## Background
Contract assembly plants change products every few weeks. Their staff load fixtures and test boards by hand at benches too small for a fenced robot. They need a six-axis collaborative robot arm that stands on the bench beside people. Integrators will build it into table-top cells.

## Goals
- Carry 5 kg at the tool face, tool included, with its centre of mass up to 50 mm beyond that face, at full reach.
- Reach 886.5 mm from the shoulder axis to the last joint's axis.
- Turn every joint at 200°/s or more.
- Return to a taught point within 0.1 mm.
- Turn the base joint and the three wrist joints at least 320° each way.
- Stop on contact with a person, as assessed to ISO/TS 15066.
- If the supply fails, stop and hold the load in any position. Each joint can then be freed by hand, without tools.
- Come with a first tool that lifts single parts of 150 g by vacuum, from the cell's 8 mm air hose at 5 bar.

## Constraints
- 3,000 arms a year.
- Mass of 27 kg or less, first tool included.
- Bench: four M8 threads on a 148 mm circle, with two 6 mm dowels on the same circle, 10 mm off its centre line.
- Tool face to ISO 9409-1-50-4-M6.
- Supply from a separate control box: 48 V DC, 200 W on average.
- At the tool, an eight-pole M8 socket with 12 or 24 V at 0.8 A, and signals.
- Protection to IP54.
- No power or signal wires outside the arm. The air hose may run outside.
- A joint can be exchanged in the cell with hand tools.

---

## What the joints must hold

The worst case is the arm stretched out level, with the load's centre 50 mm beyond the tool face. That puts the load √(102.5² + 144²) = 177 mm from J4 and 961 mm from the shoulder, J2. With estimated link masses:

- J2: 9.81 × (5×0.96 + 0.9×0.89 + 1.5×0.85 + 1.5×0.78 + 3.5×0.60 + 9.4×0.20) ≈ 118 Nm.
- J3: the same loads beyond the elbow, about 50 Nm.
- J4: about 11 Nm. J5: about 8 Nm.
- J1 is vertical, and J6 carries a centred load. Both mainly accelerate.

## Two joint sizes, three of each

Each joint is a T-shaped module: output at one end of the barrel, cap at the other, port at the side. A port bolts to the neighbouring link, so the links lie beside each other and the joints can turn fully.

| Choice | Alternative | Why it loses |
|---|---|---|
| Two module sizes | Large modules throughout | About 3.5 kg more in each wrist joint, at 0.81 m, adds 83 Nm. J2 then needs 201 Nm lasting, against 130 |
| Two module sizes | A third size for J3's 50 Nm | Lighter, but a third set of dies, motors and spares |
| Strain wave gear, 101:1 | Two-stage planetary gear | Play of 3 arc minutes moves the load 0.8 mm at 961 mm |
| Wires through the middle | Slip rings | Endless turning isn't asked for, and each joint gains sliding contacts |
| Pin brake, 2 W coil | Disc brake held open by about 10 W | Six would take 60 W of the 200 W |
| Contact sensed by motor current | Torque sensor in each joint | More length and mass. The price is coarser sensing |

## What each axis has

| | J1–J3 | J4–J6 |
|---|---|---|
| Highest static need | 118 Nm | 11 Nm |
| Motor, lasting × 101, before losses | 182 Nm | 35 Nm |
| Reducer, mean / peak | 140 / 204 Nm | 14 / 36 Nm |
| Joint rating, lasting / peak | 130 / 204 Nm | 14 / 34 Nm |
| Brake's slip torque × 101, before losses | 168 Nm | 40 Nm |
| Coupling friction | 382 Nm | 97 Nm |
| Speed | 223°/s | 237°/s |

J2 keeps 86 Nm of its peak for acceleration. The reducer's crossed rollers carry the link. The rear rotor bearing is clamped and takes thrust both ways. The front one floats on a wave spring, so heat can't jam the pair.

## A pin brake with a slipping ring

When power drops, a spring pushes a pin between the six spokes of a steel ring. A pin alone would stop the moving arm through the gear teeth. So the ring sits between two friction linings under a disc spring: 125 N × 2 × 0.35 × 19 mm = 1.66 Nm, or 168 Nm at the joint.

The rotor may turn 60° before a spoke meets the pin, which is 0.6° at the joint. With J2, J3 and J4 together, the load sinks about 18 mm, plus any slip.

## Couplings tightened through the seam

The wires leave through the middle of the output, so the screws stand round it. They start in the port; their heads pass through keyholes in the output flange, and a twist of 10° or 12° seats them. At the joints, a PTFE ring slides back to open a 3.5 mm gap for a flat spanner, and a rubber band then closes the seam.

Fourteen M4 at 3 Nm give 3,750 N each: 14 × 3,750 × 0.15 × 48.5 mm = 382 Nm. Ten M3 hold 97 Nm in the wrist and at the forearm's ends.

## Tubes, elbow and base

The upper tube is Ø86 with a 5 mm wall, bored to 4 mm at its ends. Nominal stress stays under 7 N/mm² in the static case, so stiffness sets the size. The tube adds about 0.23 mm of sag at the load; the forearm's Ø75 × 4 section there would add 0.43 mm. End rings are bonded in. Dowels in the upper arm and a keyway in the forearm keep J2, J3 and J4 parallel.

The elbow turns from Ø118 to Ø75 with a 5 mm wall. Its curved inside needs a sand core, which rules out pressure die casting.

## Pieces at 3,000 arms a year

| Pieces | Material | Process and what it asks |
|---|---|---|
| Housings, 9,000 of each size | A380 | Die-cast; draft, walls of 3.2 and 2.7 mm, 0.3 mm stock or more on seats |
| Base, elbow | A356 | Gravity cast; 1.5 mm stock on the coupling seats |
| Caps, collars | PC-ABS | Moulded; thin walls with draft |
| Output flanges, forearm rings | 7075-T6 | Turned, keyholes milled, anodised |
| Upper rings, carriers, bridges, wire tubes and hubs, tool end, pick-up plate | 6061-T6 | Turned, milled or drilled |
| Upper tube, forearm tube | 6061-T6 | Drawn, ends bored |
| Heat blocks, pick-up foot | 6061-T6 | Sawn, drilled |
| Base cover | 5052-H32 | Laser cut |
| Motor shafts, brake hubs | C45 | Turned, seats ground |
| Brake rings; brake and bearing plates | Spring steel; DC01 | Blanked |
| Sliding rings, wire bushes | PTFE, acetal | Turned |
| Seam bands, cap gaskets | NBR, EPDM foam | Moulded, die-cut |
| Seven circuit boards | FR4 | Reflow soldered |

Reducers, frameless motors, bearings, seals, encoders, solenoids, springs, connectors and the suction stem are bought.

## Four wires through six turning joints

Two power and two CAN wires run from the base socket to the first board, and on from board to board, in seven harnesses. In a joint they lie loose in a tube that turns with the output, slide in acetal bushes, and end in a slack loop under the cap. One turn spread over 315 mm is 1,140°/m in the large joints; over 208 mm it is 1,730°/m in the wrist. The same tube carries the output encoder's ring back to the board. The air hose is strapped outside.

## Building and opening the arm

Each module is built from both ends. The arm then grows upward: base, J1, J2, upper tube, J3, elbow, forearm, wrist, tool end. Boards are connected before the caps close. To exchange a joint, take off the caps beside it, unplug the wires, cut their ties and open the seams. At the upper tube, the collars come off and an angled key reaches the ring's screws.

## Check against the brief

The model still lacks one change named below: the hand releases outside the caps.

- **5 kg, 50 mm out:** met on static torque at J4, with 11 of 14 Nm. Not yet shown at J2: 118 of 130 Nm leaves 9%, on estimated masses, so the links must be weighed and the sum redone before release. The tilting load on the reducers' bearings is still to be checked.
- **Reach:** met; 408 + 376 + 102.5 = 886.5 mm.
- **Speed:** met by the ratings; 223°/s at the slowest joint.
- **0.1 mm repeatability:** to be tested. One step of the output encoder is 0.006 mm at 961 mm.
- **320° each way:** met, with 360°, only while the air hose is off; strapped to the links, it allows less. With the vacuum tool fitted, the controller limits each joint to the turn that the hose allows. These turns are still to be measured before the tool is delivered; does the buyer accept less than 320° with this tool? The controller also bars poses where links meet; folded right back, the wrist hits the shoulder.
- **Contact:** to be tested; current sensing also feels gear friction.
- **Holding without power:** met at rest; 168 against 118 Nm, after the sinking above. Does the buyer accept that drop of about 18 mm? If not, the brake ring needs more spokes. Stopping from full speed is to be tested.
- **Freeing by hand without tools:** missed. The release knob lies under a screwed cap. Before the arm is delivered, each joint needs a sealed hand release outside its cap, guarded against a chance pull. Still to be worked out are how its 3 mm pull gets past the slack loop over the knob, and its seal and guard at the cap; a loaded joint must be held up while it is freed.
- **Vacuum tool:** met at rest; the cup's Ø9.2 mouth at 0.8 bar of vacuum holds 5 N against 1.5 N. How fast the arm may swing a part is to be tested.
- **Mass:** 24.4 of 27 kg on paper, first tool included; the first arm is to be weighed.
- **Bench and tool faces:** met; four Ø8.5 holes and two Ø6 dowel holes, 10 mm off the centre line, on a 148 mm circle; at the tool, four M6 on 50 mm, with Ø63 and Ø31.5 pilots and a Ø6 pin hole.
- **48 V, 200 W average:** 48 V met; the average is to be tested on real cycles.
- **Tool socket:** laid out for 0.8 A; to be tested.
- **IP54:** to be tested, above all at the turning seams.
- **No outside wires:** met within the arm.
- **Joint exchange:** to be tried in a cell.
- **3,000 a year:** the processes suit it; not costed.

Two further weak spots remain. The wires' twisting life is untested. The back of the elbow's wide flange may hold shrinkage, so the first castings are X-rayed there.

design.py (build123d, millimetres) builds the pieces and their assembly, and ends with product, the parts list, where each made piece names the folder of its shop programs. Part 1 of 3:

FILE: design.py
"""Six-axis collaborative arm, 5 kg payload, 886.5 mm reach: three large and three small joint modules on two tubes."""

from math import cos, log, pi, radians, sin, sqrt, tan
from types import SimpleNamespace

from build123d import *


# ---- Axes
SHOULDER_HEIGHT, SHOULDER_OFFSET = 122, 140.5
UPPER_ARM, ELBOW_OFFSET, FOREARM = 408, 121.5, 376
WRIST_OFFSET, TOOL_OFFSET = 102.5, 94
BASE_HEADING = 45
POSE = (90, -8, 94, -4, 90, 45)  # J1 to J6, counted from the upright arm
TRAVEL, RATIO = 360, 101

# ---- Shop sizes
PITCH = {2: 0.4, 2.5: 0.45, 3: 0.5, 4: 0.7, 6: 1, 8: 1.25, 10: 1.5}
CLEARANCE = {2: 2.4, 2.5: 2.9, 3: 3.4, 4: 4.5, 6: 6.6}
COUNTERSINK = {2: 4.6, 2.5: 5.8}
CLOSE_PLAY, PILOT_PLAY, COUPLING_PLAY, GLUE_GAP = 0.02, 0.04, 0.08, 0.06  # on the diameter
BEARING_PRESS, PRESS, PLASTIC_PRESS = 0.01, 0.03, 0.08  # on the diameter
LEAD, EDGE_BREAK = 0.4, 0.4  # chamfers: of a lead-in, and of a cut edge that a hand meets
STOCK, COARSE_STOCK = 0.5, 1.5  # on die castings, on gravity castings
DRAFT = 1.5
SLOPE = tan(radians(DRAFT))

# ---- Joint modules. Their origin is where barrel and port axes cross; the cap lies toward +z, the port toward +x.
LARGE = SimpleNamespace(
    name="Large", barrel_d=121, port_d=117, mouth_d=119, blend=5, rim=70, span=SHOULDER_OFFSET,
    nose=-60.5, cuff=30, ring_d=118, band=4.5, seam=44.5, slant=17, top=81, bead=9, cap_wall=2.4, cap_roof=3.4,
    recess=6, pilot_d=110, lip_d=115, coupling_r=48.5, coupling_places=16, twist=10, locator=3, locator_length=10,
    flange=7, bolt=4, bolt_length=16, port_bolt_length=14, washer=(9, 0.8),  # at 3 Nm a screw, friction holds 380 Nm
    wall=3.2, web=5, sleeve=3.5, ribs=12, port_rib=4, port_rings=(15, 17.5, 40, 43, 54), window=(15, 28),
    gear_d=110, gear_seat=-31.5, brim=3.5, roller_width=24, spline_d=85, teeth=8, spline_pilot_d=64, flex_d=63, brim_seal_d=93,
    gear_bolt_r=51, gear_bolt_length=35, output_bolt_r=38.5, output_bolts=16, output_bolt_length=20,
    cam_web=4, cam_pilot=5, cam_screw=(2.5, 8), cam_screws=6, cam_seal=(28, 35, 4),
    stator_d=85, stator_bore=52, stack=(-17, 9), end_turns=6, rotor_seat_d=28, shaft_bore=16,
    bearing="6805", journal_d=25, bearing_d=37, bearing_width=7, inner_ring_d=28.8, front_seat=-32, stop_ring=(38, 1.5), shim=(30, 36.8), preload=100,
    tube_d=14, tube_bore=9, tube_hub_d=30, tube_neck=(15, 13), way_d=8, neck_d=15, bundle_d=3.5,
    tail=SimpleNamespace(bearing="6701", journal_d=12, bearing_d=18, bearing_width=4, inner_ring_d=13.9), boss_d=26,
    hub_d=30, hub_clip=(28.6, 1.5), lining=(31, 45), star_thick=1.5,
    disc=(45, 30.5, 0.5, 0.95), disc_travel=0.6,  # 125 N on two linings of friction 0.35 hold 170 Nm at the joint; forced against the gear's losses it slips at 245
    deck=36, plate=6, spigot=4, carrier_d=112, carrier_screws=(75, 165, 195, 285), carrier_screw_length=12,
    pin_r=33, pin_d=6, solenoid=(16, 16, 10), encoder_d=40, spacer_r=37,
    standoff_r=51.5, standoffs=(45, 135, 225, 315), standoff_length=40, board_d=108,
    terminal_room=19, terminal_r=36, motor_plug_room=20, motor_notch=5, encoder_sockets=(120, 240),
    loop=(270, 22, 15.5), bus_wire="AWG18", bus_amps=8, motor_wire="AWG16", motor_amps=14,
    rated=130, peak=204, speed=223,
)
SMALL = SimpleNamespace(
    name="Small", barrel_d=76, port_d=74, mouth_d=76, blend=4, rim=48, span=WRIST_OFFSET,
    nose=-43.5, cuff=20, ring_d=75.5, band=5, seam=32.5, slant=15, top=62, bead=5, cap_wall=2, cap_roof=2.8,
    recess=5, pilot_d=70, lip_d=73, coupling_r=30, coupling_places=12, twist=12, locator=2.5, locator_length=8,
    flange=6.5, bolt=3, bolt_length=14, port_bolt_length=14, washer=(7, 0.6),  # at 1.3 Nm a screw, friction holds 97 Nm
    wall=2.7, web=4, sleeve=3, ribs=8, port_rib=5.5, port_rings=(10, 12, 23, 25, 34), window=(11, 22),
    gear_d=70, gear_seat=-26.5, brim=2.5, roller_width=14, spline_d=50, teeth=6.5, spline_pilot_d=36, flex_d=35.5, brim_seal_d=54,
    gear_bolt_r=32, gear_bolt_length=22, output_bolt_r=22, output_bolts=8, output_bolt_length=18,
    cam_web=3, cam_pilot=4, cam_screw=(2, 6), cam_screws=4, cam_seal=(20, 26, 4),
    stator_d=50, stator_bore=31, stack=(-15, 1), end_turns=4, rotor_seat_d=19, shaft_bore=10,
    bearing="6803", journal_d=17, bearing_d=26, bearing_width=5, inner_ring_d=19.9, front_seat=-26, stop_ring=(26.8, 1.2), shim=(20, 25.8), preload=60,
    tube_d=9, tube_bore=6.2, tube_hub_d=26, tube_neck=(12, 7.5), way_d=6.2, neck_d=13, bundle_d=2.8,
    tail=SimpleNamespace(bearing="MR148", journal_d=8, bearing_d=14, bearing_width=4, inner_ring_d=9.9), boss_d=18,
    hub_d=22, hub_clip=(21, 1.2), lining=(23, 31), star_thick=1,
    disc=(31, 22.4, 0.3, 0.6), disc_travel=0.4,  # 42 N hold 41 Nm at the joint; forced, it slips at 61
    deck=22, plate=5, spigot=3, carrier_d=68.5, carrier_screws=(22.5, 157.5, 202.5, 337.5), carrier_screw_length=10,
    pin_r=20.5, pin_d=3, solenoid=(11, 14, 6), encoder_d=26, spacer_r=21,
    standoff_r=30.5, standoffs=(60, 180, 300), standoff_length=35, board_d=66,
    terminal_room=13.5, terminal_r=23, motor_plug_room=10, motor_notch=2, encoder_sockets=(136, 256),
    loop=(240, 14, 11.5), bus_wire="AWG22", bus_amps=4, motor_wire="AWG22", motor_amps=3,
    rated=14, peak=34, speed=237,
)
LIP_LAP, SEAM_GAP = 1, 0.2
BAND_UNDERSIZE, BAND_SQUEEZE = 0.01, 0.5  # of its bore, and on its width
CUFF_STEP, LOCATOR_FLAT = 1, 0.3
RIM_BEAD = (0.5, 4)  # proud of the barrel, and high
RIB, CARRIER_BOLT = 3, 3
THROUGH_DEPTH = 12  # of the large port's two through holes, under its seat
SKIRT, GASKET, GASKET_SQUEEZED = 2.5, 2, 1.4
CAP_GROOVE, CAP_GROOVE_DEPTH, CAP_PITCH, CAP_GROOVES, CAP_PANEL = 3.4, 1.2, 6.5, 16, (26, 76)
CAP_FLAT, CAP_FACET = 17, 3
CAP_SCREW_RECESS, CAP_BOSS_D = (7, 3), 10.6
SHAFT_SEAL, CORD, CORD_GROOVE = 5, 1, (1.3, 0.75)  # the lip seal's width; the O-rings' cord and groove
ROTOR_SPRING, TAIL_SPRING, SPRING_SHIM = (2, 0.4), (0.8, 0.2), 0.5  # the wave springs' room and strip
BEARING_PLATE, BEARING_PROUD, PLATE_SCREW, PLATE_HOLE_D, PLATE_SCREWS = 1.5, 0.2, (2, 6), 2.6, (0, 120, 240)
HUB_STEP, END_STEP, STEP_RAMP = 0.5, 0.1, 0.8  # the motor shaft's hub seat over its journals and its ends under them, on the diameter; a step's length
LINING, BRAKE_FLANGE, BRAKE_GAP, PIN_STROKE = 1, 1.2, 0.8, 3
RELEASE_ROD_D, RELEASE_KNOB = 2.5, (5, 28, 32)  # the knob's diameter, and from and to above the carrier
STUD, SPACER_STUD, STANDOFF_THREAD = {3: 5, 6: 8}, 8, {3: 9, 6: 12}
TUBE_HUB, HUB_BOSS, BUSH_FLANGE = 2, 1, 0.8
SPACERS, SPACER_LENGTH, TIE_POST, BOARD = (60, 180, 300), 18, 12, 1.6
RING_HEIGHT, RING_DRAW, RING_WEB, RING_HUB = 4, 0.4, 1.5, 3.5
RING_SCREW, RING_SCREWS, SET_SCREW, SET_SCREWS = (2, 5), 3, (2, 2.5), (135, 225)
DECK_SPIGOT, MOTOR_RING, OUTPUT_RING = 1.5, 2, 7  # above the carrier
TAIL_SEAT = OUTPUT_RING + RING_HEIGHT + RING_HUB
BRIDGE_WALL, BRIDGE_ARM, BRIDGE_BOSS = 3, (8, 2.5), 20.5
HEAT_BLOCK, HEAT_BLOCK_AT, HEAT_SCREWS, HEAT_COUNTERBORE, GAP_PAD = (25, 14.5, 18.2), 38, 9, (6, 3.5), 3
HEAT_SCREW = (SMALL.bolt, SMALL.gear_bolt_length)  # the same screw as on the small reducers
MOTOR_READER, OUTPUT_READER, MOTOR_LEAD, BRAKE_PIN = 120, 240, 90, 333  # angles from the port
INNER_POWER, INNER_CAN, BRAKE_SOCKET = 212, 152, 327  # angles from the port
MOTOR_SOCKET_PEGS = (1.7, 5, 18.5)  # of the Nano-Fit header: diameter, spacing and distance from the axis
READER, READER_GAP, READER_SCREWS = (8, 18, 3), 0.5, 13.5

for size in (LARGE, SMALL):
    size.seat = size.rim - size.recess  # barrel axis to the port's seat
    size.face = size.seat - size.span  # z of the output flange's face
    size.lip = size.nose - size.band - LIP_LAP
    size.washer_seat = size.flange - size.washer[1]
    size.keyhole_d = size.washer[0] + 0.6
    size.roller_face = size.gear_seat - size.brim - size.roller_width
    size.spline_face = size.face + size.flange
    size.cam_face = size.roller_face - size.teeth
    size.shaft_end = size.cam_face + size.cam_web
    size.shaft_top = size.deck + MOTOR_RING - RING_DRAW
    size.end_d = size.journal_d - END_STEP  # the lip seal's track, within h11 of DIN 3760
    size.hub_seat_d = size.journal_d + HUB_STEP
    size.end_screw_r = (size.end_d + size.shaft_bore) / 4
    size.stop_face = size.front_seat - ROTOR_SPRING[0] - SPRING_SHIM
    size.seal_seat = size.stop_face - size.stop_ring[1] - SHAFT_SEAL
    size.hub_end = size.seal_seat - 0.5
    size.sleeve_top = size.deck - size.plate
    size.rear_seat = size.sleeve_top - size.spigot - BEARING_PROUD
    size.plate_face = size.rear_seat - BEARING_PLATE
    size.plate_screw_r = size.bearing_d / 2 + 2.5
    size.ledge_d = size.bearing_d - 3  # what bears on an outer ring ends here
    size.rotor = (size.stack[0] - 1, size.stack[1] + 1)
    size.board = size.deck + BRIDGE_WALL + SPACER_LENGTH
    size.carrier_screw_r = size.gear_bolt_r - 1
    size.channel_r = (size.stator_d / 2 + size.sleeve + size.barrel_d / 2 - size.wall) / 2
    size.post_r = size.stator_d / 2 - 2.5
    size.hub_screw_r = size.tube_hub_d / 2 - 3.7
    size.deck_spigot_d = size.encoder_d + 2 * READER_GAP
    size.reader_r = (size.deck_spigot_d + READER[0]) / 2
    size.bush_length = size.tail.journal_d / 2
    size.tail_floor = TAIL_SEAT + size.tail.bearing_width + TAIL_SPRING[0]
    size.bridge_top = size.tail_floor + size.bush_length
    size.hub_height = size.cam_face - 0.5 - size.face
    size.seal_floor = size.hub_height - size.cam_seal[2]
    size.locator_seat = size.port_d / 2 - LOCATOR_FLAT  # on base, elbow and tool ring
    size.mouth_seat = size.mouth_d / 2 - LOCATOR_FLAT  # on a housing
    size.counterbore = (1.5 * size.bolt + 1.5, size.bolt + 0.5)
    size.ground_d = size.journal_d + BEARING_PRESS
    size.tube_seat_d = size.tail.journal_d + BEARING_PRESS / 2
    size.bush_seat_d = size.tube_seat_d - PRESS
    size.flats = size.hub_d - 2
    size.brake_face = size.plate_face - BRAKE_GAP - BRAKE_FLANGE
    size.star = size.brake_face - LINING - size.star_thick
    size.brake_plate = size.star - LINING - size.star_thick
    size.clip_seat = size.brake_plate - size.disc[2] - size.disc[3] + size.disc_travel
    size.star_bore = size.hub_d + 0.3

# ---- Base. Its socket lies toward -x.
BASE_D, BASE_RIM, BASE_NECK_D = 170, 22, 117
BASE_SEAT = SHOULDER_HEIGHT + LARGE.face
BASE_FOOT_R = BASE_D / 2 - COARSE_STOCK * SLOPE
BASE_BOLT_R, BASE_HOLE_D, BASE_SPOT_D, BASE_SPOT, BASE_DOWEL_D, BASE_DOWEL_OFF = 74, 8.5, 16, 20, 6, 10
BASE_WASHER = (8.4, 15, 1.6)
BASE_GRIP = BASE_SPOT + BASE_WASHER[2]
BASE_ROOM_D, BASE_SHELF, PORT_BORE = 106, 33, 84
BOSS_WIDTH, BOSS_HEIGHT, BOSS_FACE = 38, 42, 83
BOSS_CHAMFER = EDGE_BREAK + 0.2  # so far behind the face it runs out
SOCKET_HEIGHT, SOCKET_D, SOCKET_FLANGE, SOCKET_SCREWS = 21, 22, (32, 3), 25
PLUG_D, PLUG_LENGTH, ARM_CABLE_D = 28, 60, 11
RELIEF, INLET_BUNDLE_D = (25, 34), 4  # the grommet, from and to behind the socket's face, and its bore
EARTH_R, EARTH_ANGLE, EARTH_SPOT, EARTH_SCREW, RING_TERMINAL = 47, 101, (10, 1), (4, 8), 0.8
COVER_D, COVER, COVER_RECESS, COVER_SCREW_R = 128, 1.5, 4, 58.5

# ---- Upper arm
UPPER_D, UPPER_BORE = 86, 78
UPPER_LENGTH = UPPER_ARM - 2 * (LARGE.seat + LARGE.flange)
UPPER_LAP, UPPER_RING_BORE = 35, 70
TUBE_DOWEL, TUBE_DOWEL_AT = (4, 8), 10  # from the tube's end, under the collar
COLLAR_D, COLLAR_LENGTH, COLLAR_WALL = 120, 26, 2.2
COLLAR_SCREW, COLLAR_LUG, COLLAR_SLIT = (49, 10.5), 4.8, 0.4
LABEL_AT, LABEL_LENGTH, LABEL_ARC = 184, 64, 100

# ---- Elbow. Its origin is where J3 crosses the forearm's axis; J3 lies toward +z, the forearm toward +x.
ELBOW_SEAT, ELBOW_REACH = ELBOW_OFFSET + LARGE.face, 63
ELBOW_D, ELBOW_FULLNESS, ELBOW_SECTIONS = 118, 2.4, 7  # the back of the bend is a quarter superellipse
ELBOW_WALL, ELBOW_FLANGES, ELBOW_BORE = 5, (14, 12), 48
ELBOW_CLOCK = 90

# ---- Forearm
FOREARM_D, FOREARM_BORE, FOREARM_BAND = 75, 69, 6
FOREARM_SPAN = FOREARM - ELBOW_REACH - SMALL.seat
FOREARM_START = SMALL.recess + FOREARM_BAND
FOREARM_LENGTH = FOREARM_SPAN - 2 * FOREARM_START
FOREARM_LAP, SPANNER_GAP, FOREARM_NECK_D, FOREARM_RING_BORE = 25, 4, 50, 40
KEY_PIN, KEY_PIN_AT, KEY_PIN_ANGLE, KEYWAY_R = (4, 6), 4, 135, 36.2
TIE_MOUNT, TIE_MOUNT_AT = (3.4, 5, 11), 8  # height, width and length

# ---- Tool end. z = 0 is J6's flange face, the tool lies toward -z, the socket toward -x.
TOOL_D, TOOL_RING = 75, 5.5
TOOL_LENGTH = TOOL_OFFSET + SMALL.face - TOOL_RING
ISO_SPIGOT, ISO_RECESS, ISO_CIRCLE_R, ISO_DEPTH = (63, 7), (31.5, 8), 25, 6  # ISO 9409-1-50-4-M6
TOOL_ROOM_D, TOOL_RING_BORE, TOOL_SCREW_R, TIP_ROOM = 54, 44, 31.5, 3
TOOL_SCREWS = [a for a in range(15, 360, 30) if a not in (165, 195)]
TOOL_LEDGE, TOOL_FLOOR, TOOL_WELL_D = 13.5, 10, 40  # above the tool face
TOOL_BOARD_D, TOOL_BOARD_SCREW_R, TOOL_BOARD_SCREWS, WASHER = 52, 22.5, (0, 105, 255), 0.5
TOOL_TIE, TOOL_TIE_HOLES = (-5, -12), (3, 6)  # where the bus is tied to the board; the holes' diameter and distance
TOOL_SOCKET_HEIGHT, TOOL_SOCKET_SEAT, TOOL_SOCKET_TOP = 21, 36.5, 47

# ---- Vacuum pick-up. z runs away from the tool face.
PICKUP_PLATE, PILLAR_LENGTH, PILLAR_SPAN, FOOT = 14, 80, 33, (18, 44, 10)
DIAMOND_PIN, DIAMOND_HEAD = (6, 14), (5, 1.5, 4.5)  # the head: its length, a land's width, and its width across the relief
DIAMOND_COLLAR, DIAMOND_COUNTERBORE = (8, 2), (8.5, 2.2)  # the collar is shut in between plate and tool face
EJECTOR, STEM_HOLDER, STEM_END, CUP_LENGTH = (25, 70), (131, 143), 186, 10
STEM_TOP = EJECTOR[1] - 6  # the ejector tightens on the stem's end face
HOSE_D, STRAP_WIDTH, STRAP, TIE_WIDTH, TIE = 8, 14, 1.5, 7.6, 1.2
UPPER_STRAP_AT, FOREARM_STRAP_AT = 152, 105

UP, DOWN = (Align.CENTER, Align.CENTER, Align.MIN), (Align.CENTER, Align.CENTER, Align.MAX)
FLIP = Rot(180, 0, 0)


# ---- Sketches and features that many pieces share
def polar(r, angles, z=0):
    return [(r * cos(radians(a)), r * sin(radians(a)), z) for a in angles]


def circle(r, angles, z, turn=Pos()):
    return [Rot(0, 0, a) * Pos(r, 0, z) * turn for a in angles]


def spaced(count):
    """Angles of an even pattern that leaves the x axis free."""
    return [(k + 0.5) * 360 / count for k in range(count)]


def coupling_angles(s):
    """Two places of the circle stay empty: at the wire window and opposite it."""
    return [k * 360 / s.coupling_places for k in range(s.coupling_places) if k % (s.coupling_places // 2)]


def half_section(points):
    """The (r, z) outline of a round piece, ready to revolve."""
    with BuildSketch(Plane.XZ) as section:
        Polygon(*points, align=None)
    return section.sketch


def ring_outline(bore, d, z0, z1, lead=0):
    if not lead:
        return [(bore / 2, z0), (d / 2, z0), (d / 2, z1), (bore / 2, z1)]
    return [(bore / 2 + lead, z0), (d / 2 - lead, z0), (d / 2, z0 + lead), (d / 2, z1 - lead), (d / 2 - lead, z1),
            (bore / 2 + lead, z1), (bore / 2, z1 - lead), (bore / 2, z0 + lead)]


def ring(bore, d, z0, z1, lead=0, mode=Mode.ADD):
    revolve(half_section(ring_outline(bore, d, z0, z1, lead)), Axis.Z, mode=mode)


def hole(d, depth):
    Cylinder(d / 2, depth, align=DOWN, mode=Mode.SUBTRACT)


def countersink(d):
    Cone(0, d / 2, d / 2, align=DOWN, mode=Mode.SUBTRACT)


def tapped(d, depth):
    """A blind thread, with the tap drill two pitches deeper."""
    hole(d, depth)
    hole(d - PITCH[d], depth + 2 * PITCH[d])


def thread_depth(d, engaged):
    return engaged + 2 * PITCH[d]


def pocket_between_ribs(r0, r1, angle, rib, corner):
    """One pocket of a ribbed ring, centred on +x."""
    with BuildSketch() as pocket:
        Circle(r1)
        Circle(r0, mode=Mode.SUBTRACT)
        apex, flare = rib / 2 / sin(radians(angle / 2)), 2 * r1 * tan(radians(angle / 2))
        Polygon((-apex, 0), (-apex - 2 * r1, flare), (-apex - 2 * r1, -flare), align=None, mode=Mode.INTERSECT)
        fillet(pocket.vertices(), corner)
    return pocket.sketch.rotate(Axis.Z, 180)


def window(length, width, corner=0):
    with BuildSketch() as outline:
        Rectangle(length, width)
        if corner:
            fillet(outline.vertices(), corner)
    return outline.sketch


def oval(width, length):
    """A slot from the origin along +x."""
    with BuildSketch() as outline:
        with Locations((length / 2, 0)):
            SlotCenterToCenter(length, width)
    return outline.sketch


def spokes(angles, root, tip):
    """The corners of a star; root and tip are a spoke's distance from the middle and its width there."""
    side = [(root[0], -root[1] / 2), (tip[0], -tip[1] / 2), (tip[0], tip[1] / 2), (root[0], root[1] / 2)]
    return [(x * cos(radians(a)) - y * sin(radians(a)), x * sin(radians(a)) + y * cos(radians(a))) for a in angles for x, y in side]


def core(outline, depth, taper):
    """The drafted steel that sinks an outline below z = 0."""
    with BuildPart() as part:
        extrude(outline, depth, taper=taper)
    return part.part.rotate(Axis.X, 180)


def port_thread(s, screw_length):
    """The screws go more than two diameters into the soft gravity castings; the large housing's harder die casting takes shorter ones."""
    return thread_depth(s.bolt, screw_length - s.flange)


def machine_port(s, seat, thread, flat=None):
    """The socket of a coupling: pilot recess, screw circle and the locating screw's hole, in a flat that runs out at the rim."""
    r, plane = s.pilot_d / 2, Plane(seat)
    outline = [(0, 0), (r, 0), (r, s.recess - LEAD), (r + LEAD, s.recess), (r + 8, s.recess), (r + 8, s.recess + 4), (0, s.recess + 4)]
    revolve(seat * half_section(outline), Axis(plane.origin, plane.z_dir), mode=Mode.SUBTRACT)
    with Locations(seat), Locations(*polar(s.coupling_r, coupling_angles(s))):
        tapped(s.bolt, thread)
    with Locations(seat * locator_place(s, flat)):
        hole(s.locator + 0.1, s.mouth_d / 2 - r + 1)
    extrude(seat * locator_place(s, flat) * Rot(0, 0, 180) * oval(2 * s.locator, s.recess), 3, mode=Mode.SUBTRACT)


def locator_place(s, flat=None):
    """Under the head of the radial locating screw, from the coupling's seat."""
    return Pos(flat or s.locator_seat, 0, s.recess / 2) * Rot(0, 90, 0)


def cut_keyholes(s):
    """The plug of a coupling, whose face is z = 0: keyholes for the hexagon heads with their washers, and the locating screw's thread."""
    with BuildSketch() as keyholes:
        for angle in coupling_angles(s):
            SlotArc(Edge.make_circle(s.coupling_r, start_angle=angle, end_angle=angle + s.twist), CLEARANCE[s.bolt])
        with Locations(*polar(s.coupling_r, [a + s.twist for a in coupling_angles(s)])):
            Circle(s.keyhole_d / 2)
    extrude(keyholes.sketch, s.flange, dir=(0, 0, 1), mode=Mode.SUBTRACT)
    with Locations(locator_place(s)):
        tapped(s.locator, thread_depth(s.locator, s.locator_length))


# ---- Housing
def port_seat(s):
    """The port's seat: z out of the port, x toward the cap."""
    return Plane((s.seat, 0, 0), x_dir=(0, 0, 1), z_dir=(1, 0, 0)).location


def seam_plane(s, lift=0):
    """The slanted edge of the cap, highest over the port."""
    return Plane(Pos(0, 0, s.seam + lift) * Rot(0, -s.slant, 0))


def seam_oval(s, r, lift):
    with BuildSketch(seam_plane(s, lift)) as oval:
        Ellipse(r / cos(radians(s.slant)), r)
    return oval.sketch


def housing_skin(s):
    """The outside as cast: barrel, bead at the rim, arched cuff at the output, and the blended port, which widens to bear the whole face of a sliding ring."""
    r, root = s.barrel_d / 2, s.nose - STOCK
    arch = (r**2 + (s.cuff - 3) ** 2) / (2 * (s.cuff - 3))
    with BuildPart() as cuff:
        revolve(half_section([(0, root - 2), (r + 0.3, root - 2), (r + CUFF_STEP, root + s.cuff + 6), (0, root + s.cuff + 6)]), Axis.Z)
        with BuildSketch(Plane.XY.offset(s.nose + s.cuff - arch)) as flank:
            Polygon((0, -r - 2), (arch, -r - 2), (arch + 4, 0), (arch, r + 2), (0, r + 2), align=None)
        revolve(flank.sketch, Axis((0, 0, s.nose + s.cuff - arch), (0, 1, 0)), mode=Mode.INTERSECT)
    with BuildPart() as skin:
        Cylinder(r, 4 * r, rotation=(0, 0, 180))
        with Locations(port_seat(s) * Pos(0, 0, -s.seat)):
            Cone(s.port_d / 2, s.mouth_d / 2, s.rim + STOCK, align=UP)
        for plane in (Plane.XY, Plane.XZ):
            split(bisect_by=plane)
        fillet(skin.edges().filter_by(GeomType.BSPLINE), s.blend)
        for plane in (Plane.XY, Plane.XZ):
            mirror(about=plane)
        add(cuff.part)
        loft([seam_oval(s, r - 0.2, SKIRT - RIM_BEAD[1]), seam_oval(s, r + RIM_BEAD[0], 0.5), seam_oval(s, r + RIM_BEAD[0], SKIRT + 1)], ruled=True)
        split(bisect_by=seam_plane(s, SKIRT), keep=Keep.BOTTOM)
        lip = s.lip_d / 2 + STOCK
        revolve(half_section([(0, -3 * r), (r + 8, -3 * r), (r + 8, root + 0.3), (lip, root - 0.5), (lip, s.lip - STOCK), (0, s.lip - STOCK)]), Axis.Z, mode=Mode.SUBTRACT)
    return skin.part


def motor_room(s):
    """What the core from the cap's side leaves free: the stator sleeve's bore, the pockets round it and the notch of the motor lead."""
    r, top, floor = s.barrel_d / 2 - s.wall, s.sleeve_top + STOCK, s.gear_seat + s.web
    bore, seat = s.stator_d / 2 - 0.3, s.bearing_d / 2 - 0.3
    ledge, hub = s.stack[0] + STOCK, s.front_seat + s.bearing_width
    lean = tan(radians(1))
    inside, foot = r - (s.seam - top) * lean, bore - (top - ledge) * lean
    with BuildPart() as room:
        revolve(half_section([
            (0, s.hub_end - 1), (seat - 0.4, s.hub_end - 1), (seat, hub),
            (seat + 4, hub), (seat + 5, floor), (foot - 1.5, floor), (foot - 0.5, floor + 1), (foot - 0.3, ledge), (foot, ledge),
            (bore, top), (inside, top), (r + (s.top - s.seam) * lean, s.top), (0, s.top)]), Axis.Z)
        with Locations((0, 0, top + 1)):
            with PolarLocations(0, s.ribs):
                add(core(pocket_between_ribs(s.stator_d / 2 + s.sleeve, inside - 0.1, 360 / s.ribs, RIB, 2.5), top + 1 - floor, 1))
            with PolarLocations(bore + s.sleeve / 2, 1, MOTOR_LEAD):
                add(core(window(s.sleeve + 6, s.window[0]), top + 2 - s.stack[1], 2))
        with Locations(*polar(s.carrier_screw_r, s.carrier_screws, top)):  # screw bosses on the ribs
            Cone(CARRIER_BOLT + 0.9, CARRIER_BOLT + 0.2, top - floor + 1, align=DOWN, mode=Mode.SUBTRACT)
        with Locations(*polar(s.gear_bolt_r, spaced(s.ribs), floor - 1)):
            Cone(s.bolt + 0.3, s.bolt, 2 * s.bolt + 1, align=UP, mode=Mode.SUBTRACT)
    return room.part


def gear_room(s):
    """What the core from the output's side leaves free."""
    r, floor, hub = s.gear_d / 2 - STOCK, s.gear_seat - STOCK, s.bearing_d / 2 + 3
    with BuildPart() as room:
        revolve(half_section([
            (0, s.lip - 2), (r, s.lip - 2), (r - (floor - s.lip + 2) * tan(radians(1)), floor), (r - 8, floor), (r - 9, floor + 1),
            (hub + 0.5, floor + 1), (hub, s.hub_end), (0, s.hub_end)]), Axis.Z)
    return room.part


def port_room(s):
    """What the core in the port leaves free: two rings of pockets between ribs, and the wire window."""
    middle, inner0, inner1, outer0, outer1 = s.port_rings
    step, mouth = 360 / s.coupling_places, port_seat(s) * Pos(0, 0, STOCK + 1)
    depth = lambda y: s.seat - sqrt((s.barrel_d / 2) ** 2 - y**2) + 3
    with BuildPart() as room:
        with Locations(mouth):
            with Locations(*[Rot(0, 0, a) for a in spaced(s.coupling_places)[1:-1]]):
                add(core(pocket_between_ribs(inner0, inner1, step, inner0 - middle, 1.5), depth(inner1), 2))
            with Locations(*[Rot(0, 0, a) for a in spaced(s.coupling_places)]):
                add(core(pocket_between_ribs(outer0, outer1, step, s.port_rib, 2.5), depth(outer1), DRAFT))
            if s is LARGE:
                with Locations(*polar(s.coupling_r, coupling_angles(s))):
                    Cone(s.bolt + 0.4, s.bolt - 0.2, depth(outer1) + 1, align=DOWN, mode=Mode.SUBTRACT)
            Cone(middle - 0.5, middle, depth(middle), align=DOWN)
        Cylinder(s.barrel_d / 2, 2 * s.barrel_d, rotation=(0, 0, 180), mode=Mode.SUBTRACT)
        with Locations(mouth * Pos(s.window[1] / 2 - 3, 0)):
            add(core(window(s.window[1] + 6, s.window[0], 4), s.seat + 1 - s.channel_r, 2))
        with Locations(port_seat(s) * Pos(0, 0, STOCK)):
            Cone(s.pilot_d / 2 - STOCK - 0.3, s.pilot_d / 2 - STOCK, s.recess + 1, align=UP)
    return room.part


def housing_casting(s):
    with BuildPart() as casting:
        add(housing_skin(s))
        for room in (motor_room, gear_room, port_room):
            add(room(s), mode=Mode.SUBTRACT)
    return casting.part


def stop_groove(s):
    """For the snap ring that backs the front bearing's spring on one side and stops the seal on the other: diameter, from, to."""
    return s.stop_ring[0], s.stop_face - s.stop_ring[1], s.stop_face + 0.1


def through_holes(s):
    """From the port's seat: the two screw holes nearest the cap."""
    first, *_, last = coupling_angles(s)
    return polar(s.coupling_r, (first, last))


def housing(s):
    gear, stator, seat, hub = s.gear_d / 2, s.stator_d / 2, s.bearing_d / 2, s.front_seat + s.bearing_width
    with BuildPart() as part:
        add(housing_casting(s))
        # Reducer bore, and the lip that carries band and sliding ring
        revolve(half_section([
            (gear - 12, s.lip - 2), (gear + 15, s.lip - 2), (gear + 15, s.nose), (s.lip_d / 2, s.nose), (s.lip_d / 2, s.lip),
            (gear + LEAD, s.lip), (gear, s.lip + LEAD), (gear, s.gear_seat), (gear - 12, s.gear_seat)]), Axis.Z, mode=Mode.SUBTRACT)
        with Locations(Plane.XY.offset(s.gear_seat).reverse()), Locations(*polar(s.gear_bolt_r, spaced(s.ribs))):
            tapped(s.bolt, thread_depth(s.bolt, s.gear_bolt_length - s.brim - s.roller_width))
        # One bore for seal and front bearing, and the seats of stator and carrier
        revolve(half_section([
            (0, s.hub_end - LEAD), (seat + 2 * LEAD, s.hub_end - LEAD), (seat, s.hub_end + LEAD),
            (seat, hub - LEAD), (seat + 2 * LEAD, hub + LEAD), (seat + 2 * LEAD, s.stack[0]), (stator, s.stack[0]),
            (stator, s.sleeve_top - LEAD), (stator + LEAD, s.sleeve_top),
            (s.carrier_d / 2 + 0.3, s.sleeve_top), (s.carrier_d / 2 + 0.3, s.sleeve_top + 2), (0, s.sleeve_top + 2)]), Axis.Z, mode=Mode.SUBTRACT)
        ring(s.journal_d, *stop_groove(s), mode=Mode.SUBTRACT)
        with Locations(*polar(s.carrier_screw_r, s.carrier_screws, s.sleeve_top)):
            tapped(CARRIER_BOLT, thread_depth(CARRIER_BOLT, s.carrier_screw_length - s.plate))
        machine_port(s, port_seat(s), port_thread(s, s.port_bolt_length), s.mouth_seat)
        if s is LARGE:  # two of the port's holes reach the barrel's inside, and are drilled clean through
            with Locations(port_seat(s)), Locations(*through_holes(s)):
                hole(s.bolt - PITCH[s.bolt], THROUGH_DEPTH)
    return part.part


# ---- Cap
def cap_radius(s, z):
    return s.barrel_d / 2 - 0.3 - (z - s.seam) * tan(radians(2.5))


def cap_room(s):
    """The cap's inside, with the skirt that goes over the housing's rim and the bosses that stand on the standoffs."""
    r, roof, boss = s.barrel_d / 2, s.top - s.cap_roof, s.deck + s.standoff_length
    with BuildPart() as room:
        revolve(half_section([(0, 0), (cap_radius(s, 0) - s.cap_wall, 0), (cap_radius(s, roof) - s.cap_wall, roof), (0, roof)]), Axis.Z)
        fillet(room.edges().sort_by(Axis.Z)[-1], 1)
        split(bisect_by=seam_plane(s, 1), keep=Keep.TOP)
        loft([seam_oval(s, r + RIM_BEAD[0] + 0.35, -1), seam_oval(s, r + RIM_BEAD[0] + 0.15, SKIRT + GASKET_SQUEEZED)], ruled=True)
        with Locations(*circle(s.standoff_r, s.standoffs, s.top)):
            add(core(oval(CAP_BOSS_D, r - s.standoff_r), s.top - boss, 3), mode=Mode.SUBTRACT)
    return room.part


def cap(s):
    r, rim = s.barrel_d / 2, s.barrel_d / 2 + RIM_BEAD[0]
    with BuildPart() as part:
        revolve(half_section([(0, 0), (cap_radius(s, 0), 0), (cap_radius(s, s.top), s.top), (0, s.top)]), Axis.Z)
        fillet(part.edges().sort_by(Axis.Z)[-1], s.cap_wall - 0.4)
        split(bisect_by=seam_plane(s, 1), keep=Keep.TOP)
        loft([seam_oval(s, rim + 1.8, 0), seam_oval(s, rim + 1.65, s.bead - 1.5), seam_oval(s, rim + 1.1, s.bead), seam_oval(s, r - 2.5, s.bead + 3.5)], ruled=True)
        bead_root = part.edges().sort_by_distance((0, r - 1, s.seam + s.bead + 2))[0]
        fillet(bead_root, s.cap_wall / 2)
        if s is LARGE:  # ribs across the top, round a plain panel
            rows, aside = [(k - (CAP_GROOVES - 1) / 2) * CAP_PITCH for k in range(CAP_GROOVES)], (s.barrel_d + CAP_PANEL[1]) / 2
            with Locations(*[(x, y, s.top + 0.2) for x in rows for y in ((0,) if abs(x) > CAP_PANEL[0] / 2 else (aside, -aside))]):
                add(core(window(CAP_GROOVE, s.barrel_d), CAP_GROOVE_DEPTH + 0.2, 15), mode=Mode.SUBTRACT)
        else:  # a shallow facet on each side of a flat band
            for side in (1, -1):
                split(bisect_by=Plane(Pos(side * CAP_FLAT, 0, s.top) * Rot(0, side * CAP_FACET, 0)), keep=Keep.BOTTOM)
        add(cap_room(s), mode=Mode.SUBTRACT)
        with Locations(*circle(s.standoff_r, s.standoffs, s.top + 0.2)):  # the screws' pockets are open to the rim
            add(core(oval(CAP_SCREW_RECESS[0], r - s.standoff_r), CAP_SCREW_RECESS[1] + 0.2, 4), mode=Mode.SUBTRACT)
        with Locations(*polar(s.standoff_r, s.standoffs, s.top - CAP_SCREW_RECESS[1])):
            hole(CLEARANCE[3], 3)
    return part.part


def gasket_radii(s):
    return s.barrel_d / 2 - 3.1, s.barrel_d / 2 + RIM_BEAD[0] + 0.1


def gasket(s):
    with BuildPart() as part:
        with BuildSketch():
            for r, mode in zip(gasket_radii(s)[::-1], (Mode.ADD, Mode.SUBTRACT)):
                Ellipse(r / cos(radians(s.slant)), r, mode=mode)
        extrude(amount=GASKET)
    return part.part


# ---- Seam
def sliding_ring_outline(s):
    return ring_outline(s.lip_d + 0.2, s.ring_d, 0, s.nose - s.band - s.face - s.recess)


def sliding_ring(s):
    with BuildPart() as part:
        revolve(half_section(sliding_ring_outline(s)), Axis.Z)
    return part.part


def band(seat_d, d, room):
    """As moulded: smaller than its seat and wider than its room, so that it seals on both."""
    with BuildPart() as part:
        ring(round(seat_d * (1 - BAND_UNDERSIZE), 1), d, 0, room + BAND_SQUEEZE)
        fillet(part.edges().filter_by(GeomType.CIRCLE).group_by(SortBy.RADIUS)[-1], 0.5)
    return part.part


# ---- Output flange, on its face
def plug_outline(s):
    """The pilot that enters a port, and the collar under the sliding ring."""
    r = (s.pilot_d - COUPLING_PLAY) / 2
    return [(r - LEAD, 0), (r, LEAD), (r, s.recess + SEAM_GAP), (s.lip_d / 2, s.recess + SEAM_GAP), (s.lip_d / 2, s.flange)]


def flange_outline(s):
    """Its spigot centres the circular spline and holds the seal that runs on the wave generator."""
    neck, rim, pilot, seal, top = s.tube_neck[0] / 2, s.tube_hub_d / 2 + 0.5, s.spline_pilot_d / 2, s.cam_seal[1] / 2, s.hub_height
    return [(rim, 0), *plug_outline(s), (pilot, s.flange), (pilot, top - LEAD), (pilot - LEAD, top), (seal + LEAD, top), (seal, top - LEAD),
            (seal, s.seal_floor), (neck, s.seal_floor), (neck, TUBE_HUB + LEAD), (neck + LEAD, TUBE_HUB), (rim, TUBE_HUB)]


def washer_track(s):
    """The width of the shallow track that the coupling's washers lie in."""
    return s.washer[0] + 1


def output_flange(s):
    with BuildPart() as part:
        revolve(half_section(flange_outline(s)), Axis.Z)
        ring(2 * s.coupling_r - washer_track(s), 2 * s.coupling_r + washer_track(s), s.washer_seat, s.flange, mode=Mode.SUBTRACT)
        cut_keyholes(s)
        with Locations(Plane.XY.reverse()), Locations(*polar(s.output_bolt_r, spaced(s.output_bolts))):
            hole(CLEARANCE[s.bolt], s.flange)
            hole(*s.counterbore)
        with Locations(*polar(s.hub_screw_r, spaced(4), s.seal_floor)):
            hole(2, s.seal_floor)
    return part.part


# ---- Wire tube: it turns with the output and carries the output encoder's ring, beside a ball bearing
def tube_hub_outline(s):
    r, neck, rim, top = s.bush_seat_d / 2, (s.tube_neck[0] - PILOT_PLAY) / 2, s.tube_hub_d / 2, s.tube_neck[1]
    return [(r + 0.2, -HUB_BOSS), (neck - LEAD, -HUB_BOSS), (neck, 0), (rim, 0), (rim, TUBE_HUB), (neck, TUBE_HUB), (neck, top - LEAD),
            (neck - LEAD, top), (r + 0.2, top), (r, top - 0.2), (r, 0.2 - HUB_BOSS)]


def tube_hub(s):
    with BuildPart() as part:
        revolve(half_section(tube_hub_outline(s)), Axis.Z)
        with Locations(Plane.XY.reverse()), Locations(*polar(s.hub_screw_r, spaced(4))):
            hole(CLEARANCE[2], TUBE_HUB)
            countersink(COUNTERSINK[2])
    return part.part


def wire_tube_outline(s):
    """From the output flange's face. One shoulder stops on the hub, and the encoder's ring stands on the other."""
    bore, seat, r = s.tube_bore / 2, s.tube_seat_d / 2, s.tube_d / 2
    foot, hub, deck = s.bush_length - HUB_BOSS + 0.2, s.tube_neck[1], s.deck - s.face
    top = deck + TAIL_SEAT + s.tail.bearing_width
    return [(bore + 0.2, foot), (seat - 0.3, foot), (seat, foot + 0.3), (seat, hub), (r, hub), (r, deck + OUTPUT_RING), (seat, deck + OUTPUT_RING),
            (seat, top - 0.3), (seat - 0.3, top), (bore + 0.2, top), (bore, top - 0.2), (bore, foot + 0.2)]


def wire_tube(s):
    with BuildPart() as part:
        revolve(half_section(wire_tube_outline(s)), Axis.Z)
    return part.part


def wire_bush_outline(s):
    """One at each end of the wire tube, pressed into hub and bridge up to its flange. The wires slide and turn in it."""
    r, seat, low, top = s.way_d / 2, (s.bush_seat_d + PLASTIC_PRESS) / 2, -HUB_BOSS - BUSH_FLANGE, s.bush_length - HUB_BOSS
    flange = s.tail.journal_d / 2 + 1
    return [(r + 0.6, low), (flange, low), (flange, -HUB_BOSS), (seat, -HUB_BOSS), (seat, top - 0.3), (seat - 0.3, top), (r, top), (r, low + 0.6)]


def wire_bush(s):
    with BuildPart() as part:
        revolve(half_section(wire_bush_outline(s)), Axis.Z)
    return part.part


# ---- Motor shaft: its ground ends centre the wave generator and the motor encoder's ring, which are screwed to its faces
def ground_profiles(s):
    """Front: the wave generator's pilot with the seal's track, then the journal. Rear: the brake hub's seat, the journal, the encoder ring's pilot."""
    end, journal, hub, rear_top = s.end_d / 2, s.ground_d / 2, s.hub_seat_d / 2, s.rear_seat + s.bearing_width
    return ([(end, s.shaft_end), (end, s.front_seat - STEP_RAMP), (journal, s.front_seat), (journal, s.front_seat + s.bearing_width)],
            [(hub, s.rotor[1]), (hub, s.rear_seat - 2 * STEP_RAMP), (journal, s.rear_seat - STEP_RAMP), (journal, rear_top), (end, rear_top + STEP_RAMP), (end, s.shaft_top)])


def shaft_outline(s, stock=0):
    """The seats step down toward both ends, so that nothing is pressed over another part's seat or the seal's track."""
    bore, end, seat = s.shaft_bore / 2, s.end_d / 2, s.rotor_seat_d / 2
    front, rear = ([(r + stock, z) for r, z in profile] for profile in ground_profiles(s))
    return [(bore, s.shaft_end), (end - 0.2, s.shaft_end), (end + stock, s.shaft_end + 0.6), *front[1:], (seat, s.front_seat + s.bearing_width),
            (seat, s.rotor[0] - 3), (seat + 1.5, s.rotor[0] - 3), (seat + 1.5, s.rotor[0]), (seat, s.rotor[0]), (seat, s.rotor[1] - 0.6),
            (seat - 0.2, s.rotor[1]), *rear[:-1], (end + stock, s.shaft_top - 0.3), (end - 0.2, s.shaft_top), (bore, s.shaft_top)]


def motor_shaft(s):
    with BuildPart() as part:
        revolve(half_section(shaft_outline(s)), Axis.Z)
        with Locations(Plane.XY.offset(s.shaft_end).reverse()), Locations(*polar(s.end_screw_r, spaced(s.cam_screws))):
            tapped(s.cam_screw[0], thread_depth(s.cam_screw[0], s.cam_screw[1] - s.cam_web))
        with Locations(*polar(s.end_screw_r, spaced(RING_SCREWS), s.shaft_top)):
            tapped(RING_SCREW[0], thread_depth(RING_SCREW[0], RING_SCREW[1] - RING_WEB))
    return part.part


# ---- Brake: a pin stops the spoked ring, which slips between two linings; a disc spring presses them through a keyed plate
def brake_hub_outline(s):
    """Pressed on a seat of its own, between the shaft's shoulder and the rear bearing's inner ring."""
    bore, r, rim, land = (s.hub_seat_d - PRESS) / 2, s.hub_d / 2, s.lining[1] / 2, s.inner_ring_d / 2
    low, back = s.rotor[1], s.brake_face + BRAKE_FLANGE
    return [(bore + LEAD, low), (r - LEAD, low), (r, low + LEAD), (r, s.brake_face), (rim, s.brake_face), (rim, back), (land, back),
            (land, s.rear_seat), (bore, s.rear_seat), (bore, low + LEAD)]


def brake_groove(s):
    """DIN 471 groove: diameter, from, to."""
    return s.hub_clip[0], s.clip_seat - s.hub_clip[1], s.clip_seat + 0.1


def brake_flats_length(s):
    return s.star - LINING / 2 - s.rotor[1]


def brake_hub(s):
    with BuildPart() as part:
        revolve(half_section(brake_hub_outline(s)), Axis.Z)
        ring(brake_groove(s)[0], s.hub_d + 2, *brake_groove(s)[1:], mode=Mode.SUBTRACT)
        with Locations((0, 0, s.rotor[1])), GridLocations(s.flats + 4, 0, 2, 1):
            Box(4, s.hub_d, brake_flats_length(s), align=UP, mode=Mode.SUBTRACT)
    return part.part


def brake_plate(s):
    with BuildPart() as part:
        Cylinder(s.disc[0] / 2 + 0.5, s.star_thick, align=UP)
        with BuildSketch():
            Circle(s.star_bore / 2)
            Rectangle(s.flats + 0.1, 2 * s.hub_d, mode=Mode.INTERSECT)
        extrude(amount=s.star_thick, mode=Mode.SUBTRACT)
    return part.part


def brake_ring_corners(s):
    """Six spokes, between which the pin drops. They taper, so that the ring is light when it strikes."""
    return spokes(spaced(6), (s.lining[1] / 2 + 1, 1.5 * s.pin_d), (s.pin_r + s.pin_d / 2 + 0.5, 2 * s.star_thick))


def brake_ring(s):
    with BuildPart() as part:
        with BuildSketch() as outline:
            Polygon(*brake_ring_corners(s), align=None)
            fillet(outline.vertices(), s.star_thick)
            Circle(s.star_bore / 2, mode=Mode.SUBTRACT)
        extrude(amount=s.star_thick)
    return part.part


# ---- Carrier, with its deck at z = 0: rear bearing seat, and the mount of brake, encoders, board and cap
def carrier_outline(s):
    """The spigot on the deck centres the bridge, and sets the gap of the read heads that are pushed against it."""
    seat, spigot, r, low = s.bearing_d / 2, (s.stator_d - CLOSE_PLAY) / 2, s.carrier_d / 2, -s.plate - s.spigot
    floor, pilot, bore = low + s.bearing_width - BEARING_PROUD, s.deck_spigot_d / 2, s.ledge_d / 2
    return [(seat + LEAD, low), (spigot - LEAD, low), (spigot, low + LEAD), (spigot, -s.plate), (r - LEAD, -s.plate), (r, LEAD - s.plate), (r, -LEAD), (r - LEAD, 0),
            (pilot, 0), (pilot, DECK_SPIGOT - 0.3), (pilot - 0.3, DECK_SPIGOT), (bore, DECK_SPIGOT), (bore, floor), (seat, floor), (seat, low + LEAD)]


def carrier_notches(s):
    """Angle, and radius of the round end, of the ways for the bus wires and the motor lead."""
    return [(angle, s.stator_d / 2 + 1.5 + s.window[0] / 2) for angle in (0, MOTOR_LEAD)]


def reader_screws(s):
    return [tuple((Rot(0, 0, a) * Pos(s.reader_r, side * READER_SCREWS / 2)).position) for a in (MOTOR_READER, OUTPUT_READER) for side in (1, -1)]


def heat_screws(y=HEAT_BLOCK_AT, z=0):
    return [(side * HEAT_SCREWS / 2, y, z) for side in (1, -1)]


def deck_threads(s):
    """For the board's spacers, the tie post and the large joint's heat block."""
    return [*polar(s.spacer_r, SPACERS), (s.post_r, 0, 0), *(heat_screws() if s is LARGE else [])]

def carrier(s):
    through = s.plate + s.spigot
    with BuildPart() as part:
        revolve(half_section(carrier_outline(s)), Axis.Z)
        with BuildSketch():
            with Locations(*[Rot(0, 0, angle) * Pos(r + 10, 0) for angle, r in carrier_notches(s)]):
                SlotCenterToCenter(20, s.window[0])
        extrude(amount=-through, mode=Mode.SUBTRACT)
        with Locations(*polar(s.carrier_screw_r, s.carrier_screws)):
            hole(CLEARANCE[CARRIER_BOLT], through)
        with Locations(*polar(s.standoff_r, s.standoffs), *deck_threads(s)):
            hole(3, through)
        with Locations(*reader_screws(s)):
            tapped(2, thread_depth(2, 3))
        with Locations(*polar(s.pin_r, [BRAKE_PIN])):
            hole(s.solenoid[2], through)
        with Locations(*circle(s.plate_screw_r, PLATE_SCREWS, -through, FLIP)):
            tapped(PLATE_SCREW[0], plate_thread())
    return part.part


def plate_thread():
    return thread_depth(PLATE_SCREW[0], PLATE_SCREW[1] - BEARING_PLATE - BEARING_PROUD)


def bearing_plate_corners(s):
    """A hexagon, one flat of which lets the brake's pin pass: x, y and the corner's radius."""
    return [(x, y, 4) for x, y, _ in polar((s.bearing_d / 2 + 4) / cos(radians(30)), range(0, 360, 60))]


def bearing_plate(s):
    """It clamps the rear bearing's outer ring in the carrier. That bearing locates the rotor both ways; the front one floats on a wave spring."""
    corners = bearing_plate_corners(s)
    with BuildPart() as part:
        with BuildSketch() as outline:
            Polygon(*[corner[:2] for corner in corners], align=None)
            fillet(outline.vertices(), corners[0][2])
            Circle(s.ledge_d / 2, mode=Mode.SUBTRACT)
        extrude(amount=BEARING_PLATE)
        with Locations(*circle(s.plate_screw_r, PLATE_SCREWS, 0, FLIP)):
            hole(PLATE_HOLE_D, BEARING_PLATE)
            countersink(COUNTERSINK[PLATE_SCREW[0]])
    return part.part


# ---- Bridge, on the deck: three arms reach over the encoders and hold the wire tube's bearing and the wires' upper bush
def bridge_outline(s):
    pilot, seat, foot, eye = (s.deck_spigot_d + CLOSE_PLAY) / 2, s.tail.bearing_d / 2, s.spacer_r + BRIDGE_ARM[0] / 2, s.bush_seat_d / 2
    wall, roof, top = s.deck_spigot_d / 2 + BRIDGE_WALL, TAIL_SEAT - BRIDGE_ARM[1], s.bridge_top
    return [(pilot + 0.3, 0), (foot, 0), (foot, BRIDGE_WALL), (wall, BRIDGE_WALL), (wall, TAIL_SEAT), (s.boss_d / 2, TAIL_SEAT), (s.boss_d / 2, BRIDGE_BOSS),
            (s.neck_d / 2, BRIDGE_BOSS), (s.neck_d / 2, top - LEAD), (s.neck_d / 2 - LEAD, top), (eye, top), (eye, s.tail_floor),
            (seat, s.tail_floor), (seat, roof + LEAD), (seat + LEAD, roof), (pilot, roof), (pilot, 0.3)]


def bridge_corners(s, grow=0):
    """The three arms from above, with a straight edge from each to the next that just clears the boss."""
    width, web = BRIDGE_ARM[0] + 2 * grow, s.boss_d / 2 + 0.5 + grow
    return spokes(SPACERS, (2 * web - width * sin(radians(60)), width), (s.spacer_r + 12, width))


def bridge(s):
    with BuildPart() as part:
        revolve(half_section(bridge_outline(s)), Axis.Z)
        with BuildSketch() as arms:
            Polygon(*bridge_corners(s), align=None)
            fillet(arms.vertices().sort_by_distance((0, 0, 0))[:6], 5)
        extrude(amount=s.bridge_top, mode=Mode.INTERSECT)
        with Locations(*polar(s.spacer_r, SPACERS, BRIDGE_WALL)):
            hole(CLEARANCE[3], BRIDGE_WALL)
    return part.part


def make_heat_block():
    """It leads the heat of the large drive's transistors into the carrier, and so into the housing."""
    with BuildPart() as part:
        Box(*HEAT_BLOCK, align=UP)
        with Locations(*heat_screws(0, HEAT_BLOCK[2])):
            hole(CLEARANCE[3], HEAT_BLOCK[2])
            hole(*HEAT_COUNTERBORE)
    return part.part


# ---- Drive board
def board_notches(s):
    """Middle and diameter of the round cuts: for the cap's standoffs, the wires from port and motor, the brake's knob and the bridge's neck."""
    wide = s.window[0] + 1
    return [*((at, 9) for at in polar(s.standoff_r + 0.5, s.standoffs)), ((s.channel_r + 2, 0, 0), wide),
            (*polar((s.board_d + wide) / 2 - s.motor_notch, [MOTOR_LEAD]), wide), (*polar(s.pin_r, [BRAKE_PIN]), RELEASE_KNOB[0] + 1), ((0, 0, 0), s.neck_d + 1)]


def drive_board(s):
    with BuildPart() as part:
        with BuildSketch():
            Circle(s.board_d / 2)
            for at, d in board_notches(s):
                with Locations(at):
                    Circle(d / 2, mode=Mode.SUBTRACT)
            with Locations(*polar(s.spacer_r, SPACERS)):
                Circle(1.6, mode=Mode.SUBTRACT)
            if s is SMALL:
                with Locations((0, MOTOR_SOCKET_PEGS[2])), GridLocations(MOTOR_SOCKET_PEGS[1], 0, 2, 1):
                    Circle(MOTOR_SOCKET_PEGS[0] / 2, mode=Mode.SUBTRACT)
        extrude(amount=BOARD)
    return part.part


# ---- The made pieces of the two module sizes
def make_large_housing():
    return housing(LARGE)


def make_small_housing():
    return housing(SMALL)


def make_large_cap():
    return cap(LARGE)


def make_small_cap():
    return cap(SMALL)


def make_large_gasket():
    return gasket(LARGE)


def make_small_gasket():
    return gasket(SMALL)


def make_large_sliding_ring():
    return sliding_ring(LARGE)


def make_small_sliding_ring():
    return sliding_ring(SMALL)


def make_large_output_flange():
    return output_flange(LARGE)


def make_small_output_flange():
    return output_flange(SMALL)


def make_large_tube_hub():
    return tube_hub(LARGE)


def make_small_tube_hub():
    return tube_hub(SMALL)


def make_large_wire_tube():
    return wire_tube(LARGE)


def make_small_wire_tube():
    return wire_tube(SMALL)


def make_large_wire_bush():
    return wire_bush(LARGE)


def make_small_wire_bush():
    return wire_bush(SMALL)


def make_large_bridge():
    return bridge(LARGE)


def make_small_bridge():
    return bridge(SMALL)


def make_large_motor_shaft():
    return motor_shaft(LARGE)


def make_small_motor_shaft():
    return motor_shaft(SMALL)


def make_large_brake_hub():
    return brake_hub(LARGE)


def make_small_brake_hub():
    return brake_hub(SMALL)


def make_large_brake_ring():
    return brake_ring(LARGE)


def make_small_brake_ring():
    return brake_ring(SMALL)


def make_large_brake_plate():
    return brake_plate(LARGE)


def make_small_brake_plate():
    return brake_plate(SMALL)


def make_large_carrier():
    return carrier(LARGE)


def make_small_carrier():
    return carrier(SMALL)


def make_large_bearing_plate():
    return bearing_plate(LARGE)


def make_small_bearing_plate():
    return bearing_plate(SMALL)


def make_large_drive_board():
    return drive_board(LARGE)


def make_small_drive_board():
    return drive_board(SMALL)


def make_large_seam_band():
    return band(LARGE.lip_d, LARGE.ring_d + 0.4, LARGE.band)


def make_small_seam_band():
    return band(SMALL.lip_d, SMALL.ring_d + 0.4, SMALL.band)


def make_forearm_band():
    return band(SMALL.lip_d, FOREARM_D + 0.4, FOREARM_BAND)


# ---- Base
def base_dowels():
    return [(-BASE_DOWEL_OFF, side * sqrt(BASE_BOLT_R**2 - BASE_DOWEL_OFF**2), BASE_RIM) for side in (1, -1)]


def socket_place():
    """The face of the boss, z outward."""
    return Pos(-BOSS_FACE, 0, SOCKET_HEIGHT) * Rot(0, -90, 0)


def earth_place():
    """The bare spot face under the shelf, z downward and x toward the axis."""
    return Rot(0, 0, EARTH_ANGLE) * Pos(EARTH_R, 0, BASE_SHELF + EARTH_SPOT[1]) * Rot(0, 180, 0)


def base_casting():
    r, neck, room, bore, pilot = BASE_D / 2, BASE_NECK_D / 2, BASE_ROOM_D / 2, PORT_BORE / 2, LARGE.pilot_d / 2 - COARSE_STOCK
    low, seat, top = -COARSE_STOCK, BASE_SEAT + COARSE_STOCK, BASE_SEAT + LARGE.recess + COARSE_STOCK
    with BuildPart() as part:
        with BuildSketch(Plane.XZ) as section:
            Polygon((room + 1.5, low), (r, low), (r - BASE_RIM * SLOPE, BASE_RIM), (neck + (top - BASE_RIM) * SLOPE, BASE_RIM), (neck, top),
                    (pilot, top), (pilot - 0.5, seat), (bore, seat), (bore + 0.7, BASE_SHELF), (room, BASE_SHELF), align=None)
            fillet(section.vertices().filter_by(lambda v: abs(v.Y - BASE_RIM) < 0.1 or abs(v.Y - BASE_SHELF) < 0.1), 2)
        revolve(axis=Axis.Z)
        with BuildSketch(Plane.XY.offset(low)):
            with Locations((-r - 0.8, 0)):
                RectangleRounded(r / 2, BOSS_WIDTH + 2, 3, align=(Align.MIN, Align.CENTER))
            Circle(room + 2, mode=Mode.SUBTRACT)
        extrude(amount=BOSS_HEIGHT - low, taper=DRAFT)
    return part.part


def boss_corners(grow):
    """Round the boss's face, from the socket's middle: x up the face, y across it."""
    side = [(z - SOCKET_HEIGHT, BOSS_WIDTH / 2 + 1 + grow - (z + COARSE_STOCK) * SLOPE) for z in (BOSS_HEIGHT + grow, -grow)]
    return side + [(x, -y) for x, y in side[::-1]]


def boss_stock():
    """What the mill takes off the boss: its face, and a chamfer round it."""
    with BuildPart() as stock:
        with Locations((0, 0, -BOSS_CHAMFER)):
            Box(2 * BOSS_HEIGHT, 2 * BOSS_WIDTH, 6, align=UP)
        with BuildSketch(Plane.XY.offset(-BOSS_CHAMFER)):
            Polygon(*boss_corners(BOSS_CHAMFER - EDGE_BREAK), align=None)
        extrude(amount=BOSS_CHAMFER, taper=45, mode=Mode.SUBTRACT)
    return stock.part


def make_base():
    with BuildPart() as part:
        add(base_casting())
        split(bisect_by=Plane.XY, keep=Keep.TOP)
        revolve(half_section([(BASE_FOOT_R - EDGE_BREAK, 0), (BASE_FOOT_R + 1, 0), (BASE_FOOT_R + 1, 1 + EDGE_BREAK)]), Axis.Z, mode=Mode.SUBTRACT)
        Cylinder(COVER_D / 2 + 0.5, COVER_RECESS, align=UP, mode=Mode.SUBTRACT)
        with Locations(Plane.XY.offset(COVER_RECESS).reverse()), Locations(*polar(COVER_SCREW_R, spaced(4))):
            tapped(3, thread_depth(3, 6 - COVER))
        machine_port(LARGE, Pos(0, 0, BASE_SEAT), BASE_SEAT - BASE_SHELF)
        with Locations(*polar(BASE_BOLT_R, spaced(4), BASE_RIM)):
            hole(BASE_HOLE_D, BASE_RIM)
            hole(BASE_SPOT_D, BASE_RIM - BASE_SPOT)
            Cone(BASE_SPOT_D / 2, BASE_SPOT_D / 2 + EDGE_BREAK, EDGE_BREAK, align=DOWN, mode=Mode.SUBTRACT)
        with Locations(*base_dowels()):
            hole(BASE_DOWEL_D, BASE_RIM)
            with Locations(Pos(), Pos(0, 0, -BASE_RIM) * FLIP):
                countersink(BASE_DOWEL_D + 2 * EDGE_BREAK)
        with Locations(earth_place()):
            Cylinder(EARTH_SPOT[0] / 2, 3, align=UP, mode=Mode.SUBTRACT)
            tapped(EARTH_SCREW[0], thread_depth(EARTH_SCREW[0], EARTH_SCREW[1] - RING_TERMINAL))
        with Locations(socket_place()):
            add(boss_stock(), mode=Mode.SUBTRACT)
            hole(SOCKET_D, BOSS_FACE - BASE_ROOM_D / 2 + 3)
            with GridLocations(SOCKET_SCREWS, SOCKET_SCREWS, 2, 2):
                tapped(3, thread_depth(3, 5))
    return part.part


def make_base_cover():
    with BuildPart() as part:
        with BuildSketch():
            Circle(COVER_D / 2)
            with Locations(*polar(COVER_SCREW_R, spaced(4))):
                Circle(CLEARANCE[3] / 2, mode=Mode.SUBTRACT)
        extrude(amount=COVER)
    return part.part


# ---- Upper arm
def tube_outline(d, bore, length, lap):
    """A drawn tube, bored at both ends for its end rings."""
    r, raw = bore / 2, bore / 2 - 1
    return [(r + LEAD, 0), (d / 2, 0), (d / 2, length), (r + LEAD, length), (r, length - LEAD), (r, length - lap - 1),
            (raw, length - lap - 2), (raw, lap + 2), (r, lap + 1), (r, LEAD)]


def tube_dowels(*levels):
    """On the upper tube's skin, z outward. Two at each end set J3 parallel to J2 and back the glue up."""
    return [place for z in levels for place in circle(UPPER_D / 2, (90, 270), z, Rot(0, 90, 0))]


def make_upper_tube():
    with BuildPart() as part:
        revolve(half_section(tube_outline(UPPER_D, UPPER_BORE, UPPER_LENGTH, UPPER_LAP)), Axis.Z)
        with Locations(*tube_dowels(TUBE_DOWEL_AT, UPPER_LENGTH - TUBE_DOWEL_AT)):
            hole(TUBE_DOWEL[0], TUBE_DOWEL[1] + 1)
    return part.part


def upper_ring_outline():
    r, spigot, bore, top = (LARGE.pilot_d - COUPLING_PLAY) / 2, UPPER_BORE / 2 - GLUE_GAP, UPPER_RING_BORE / 2, LARGE.flange + UPPER_LAP
    return [(bore + 1, 0), (r - LEAD, 0), (r, LEAD), (r, LARGE.flange - LEAD), (r - LEAD, LARGE.flange), (spigot, LARGE.flange), (spigot, top - 1),
            (spigot - 1, top), (bore + 1, top), (bore, top - 1), (bore, 1)]


def make_upper_ring():
    with BuildPart() as part:
        revolve(half_section(upper_ring_outline()), Axis.Z)
        with Locations(*polar(LARGE.coupling_r, coupling_angles(LARGE), LARGE.flange)):
            hole(CLEARANCE[LARGE.bolt], LARGE.flange)
        with Locations(*tube_dowels(LARGE.flange + TUBE_DOWEL_AT)):
            hole(TUBE_DOWEL[0] - PRESS, TUBE_DOWEL[1] + 1)
        with Locations(locator_place(LARGE)):
            tapped(LARGE.locator, thread_depth(LARGE.locator, LARGE.locator_length))
    return part.part
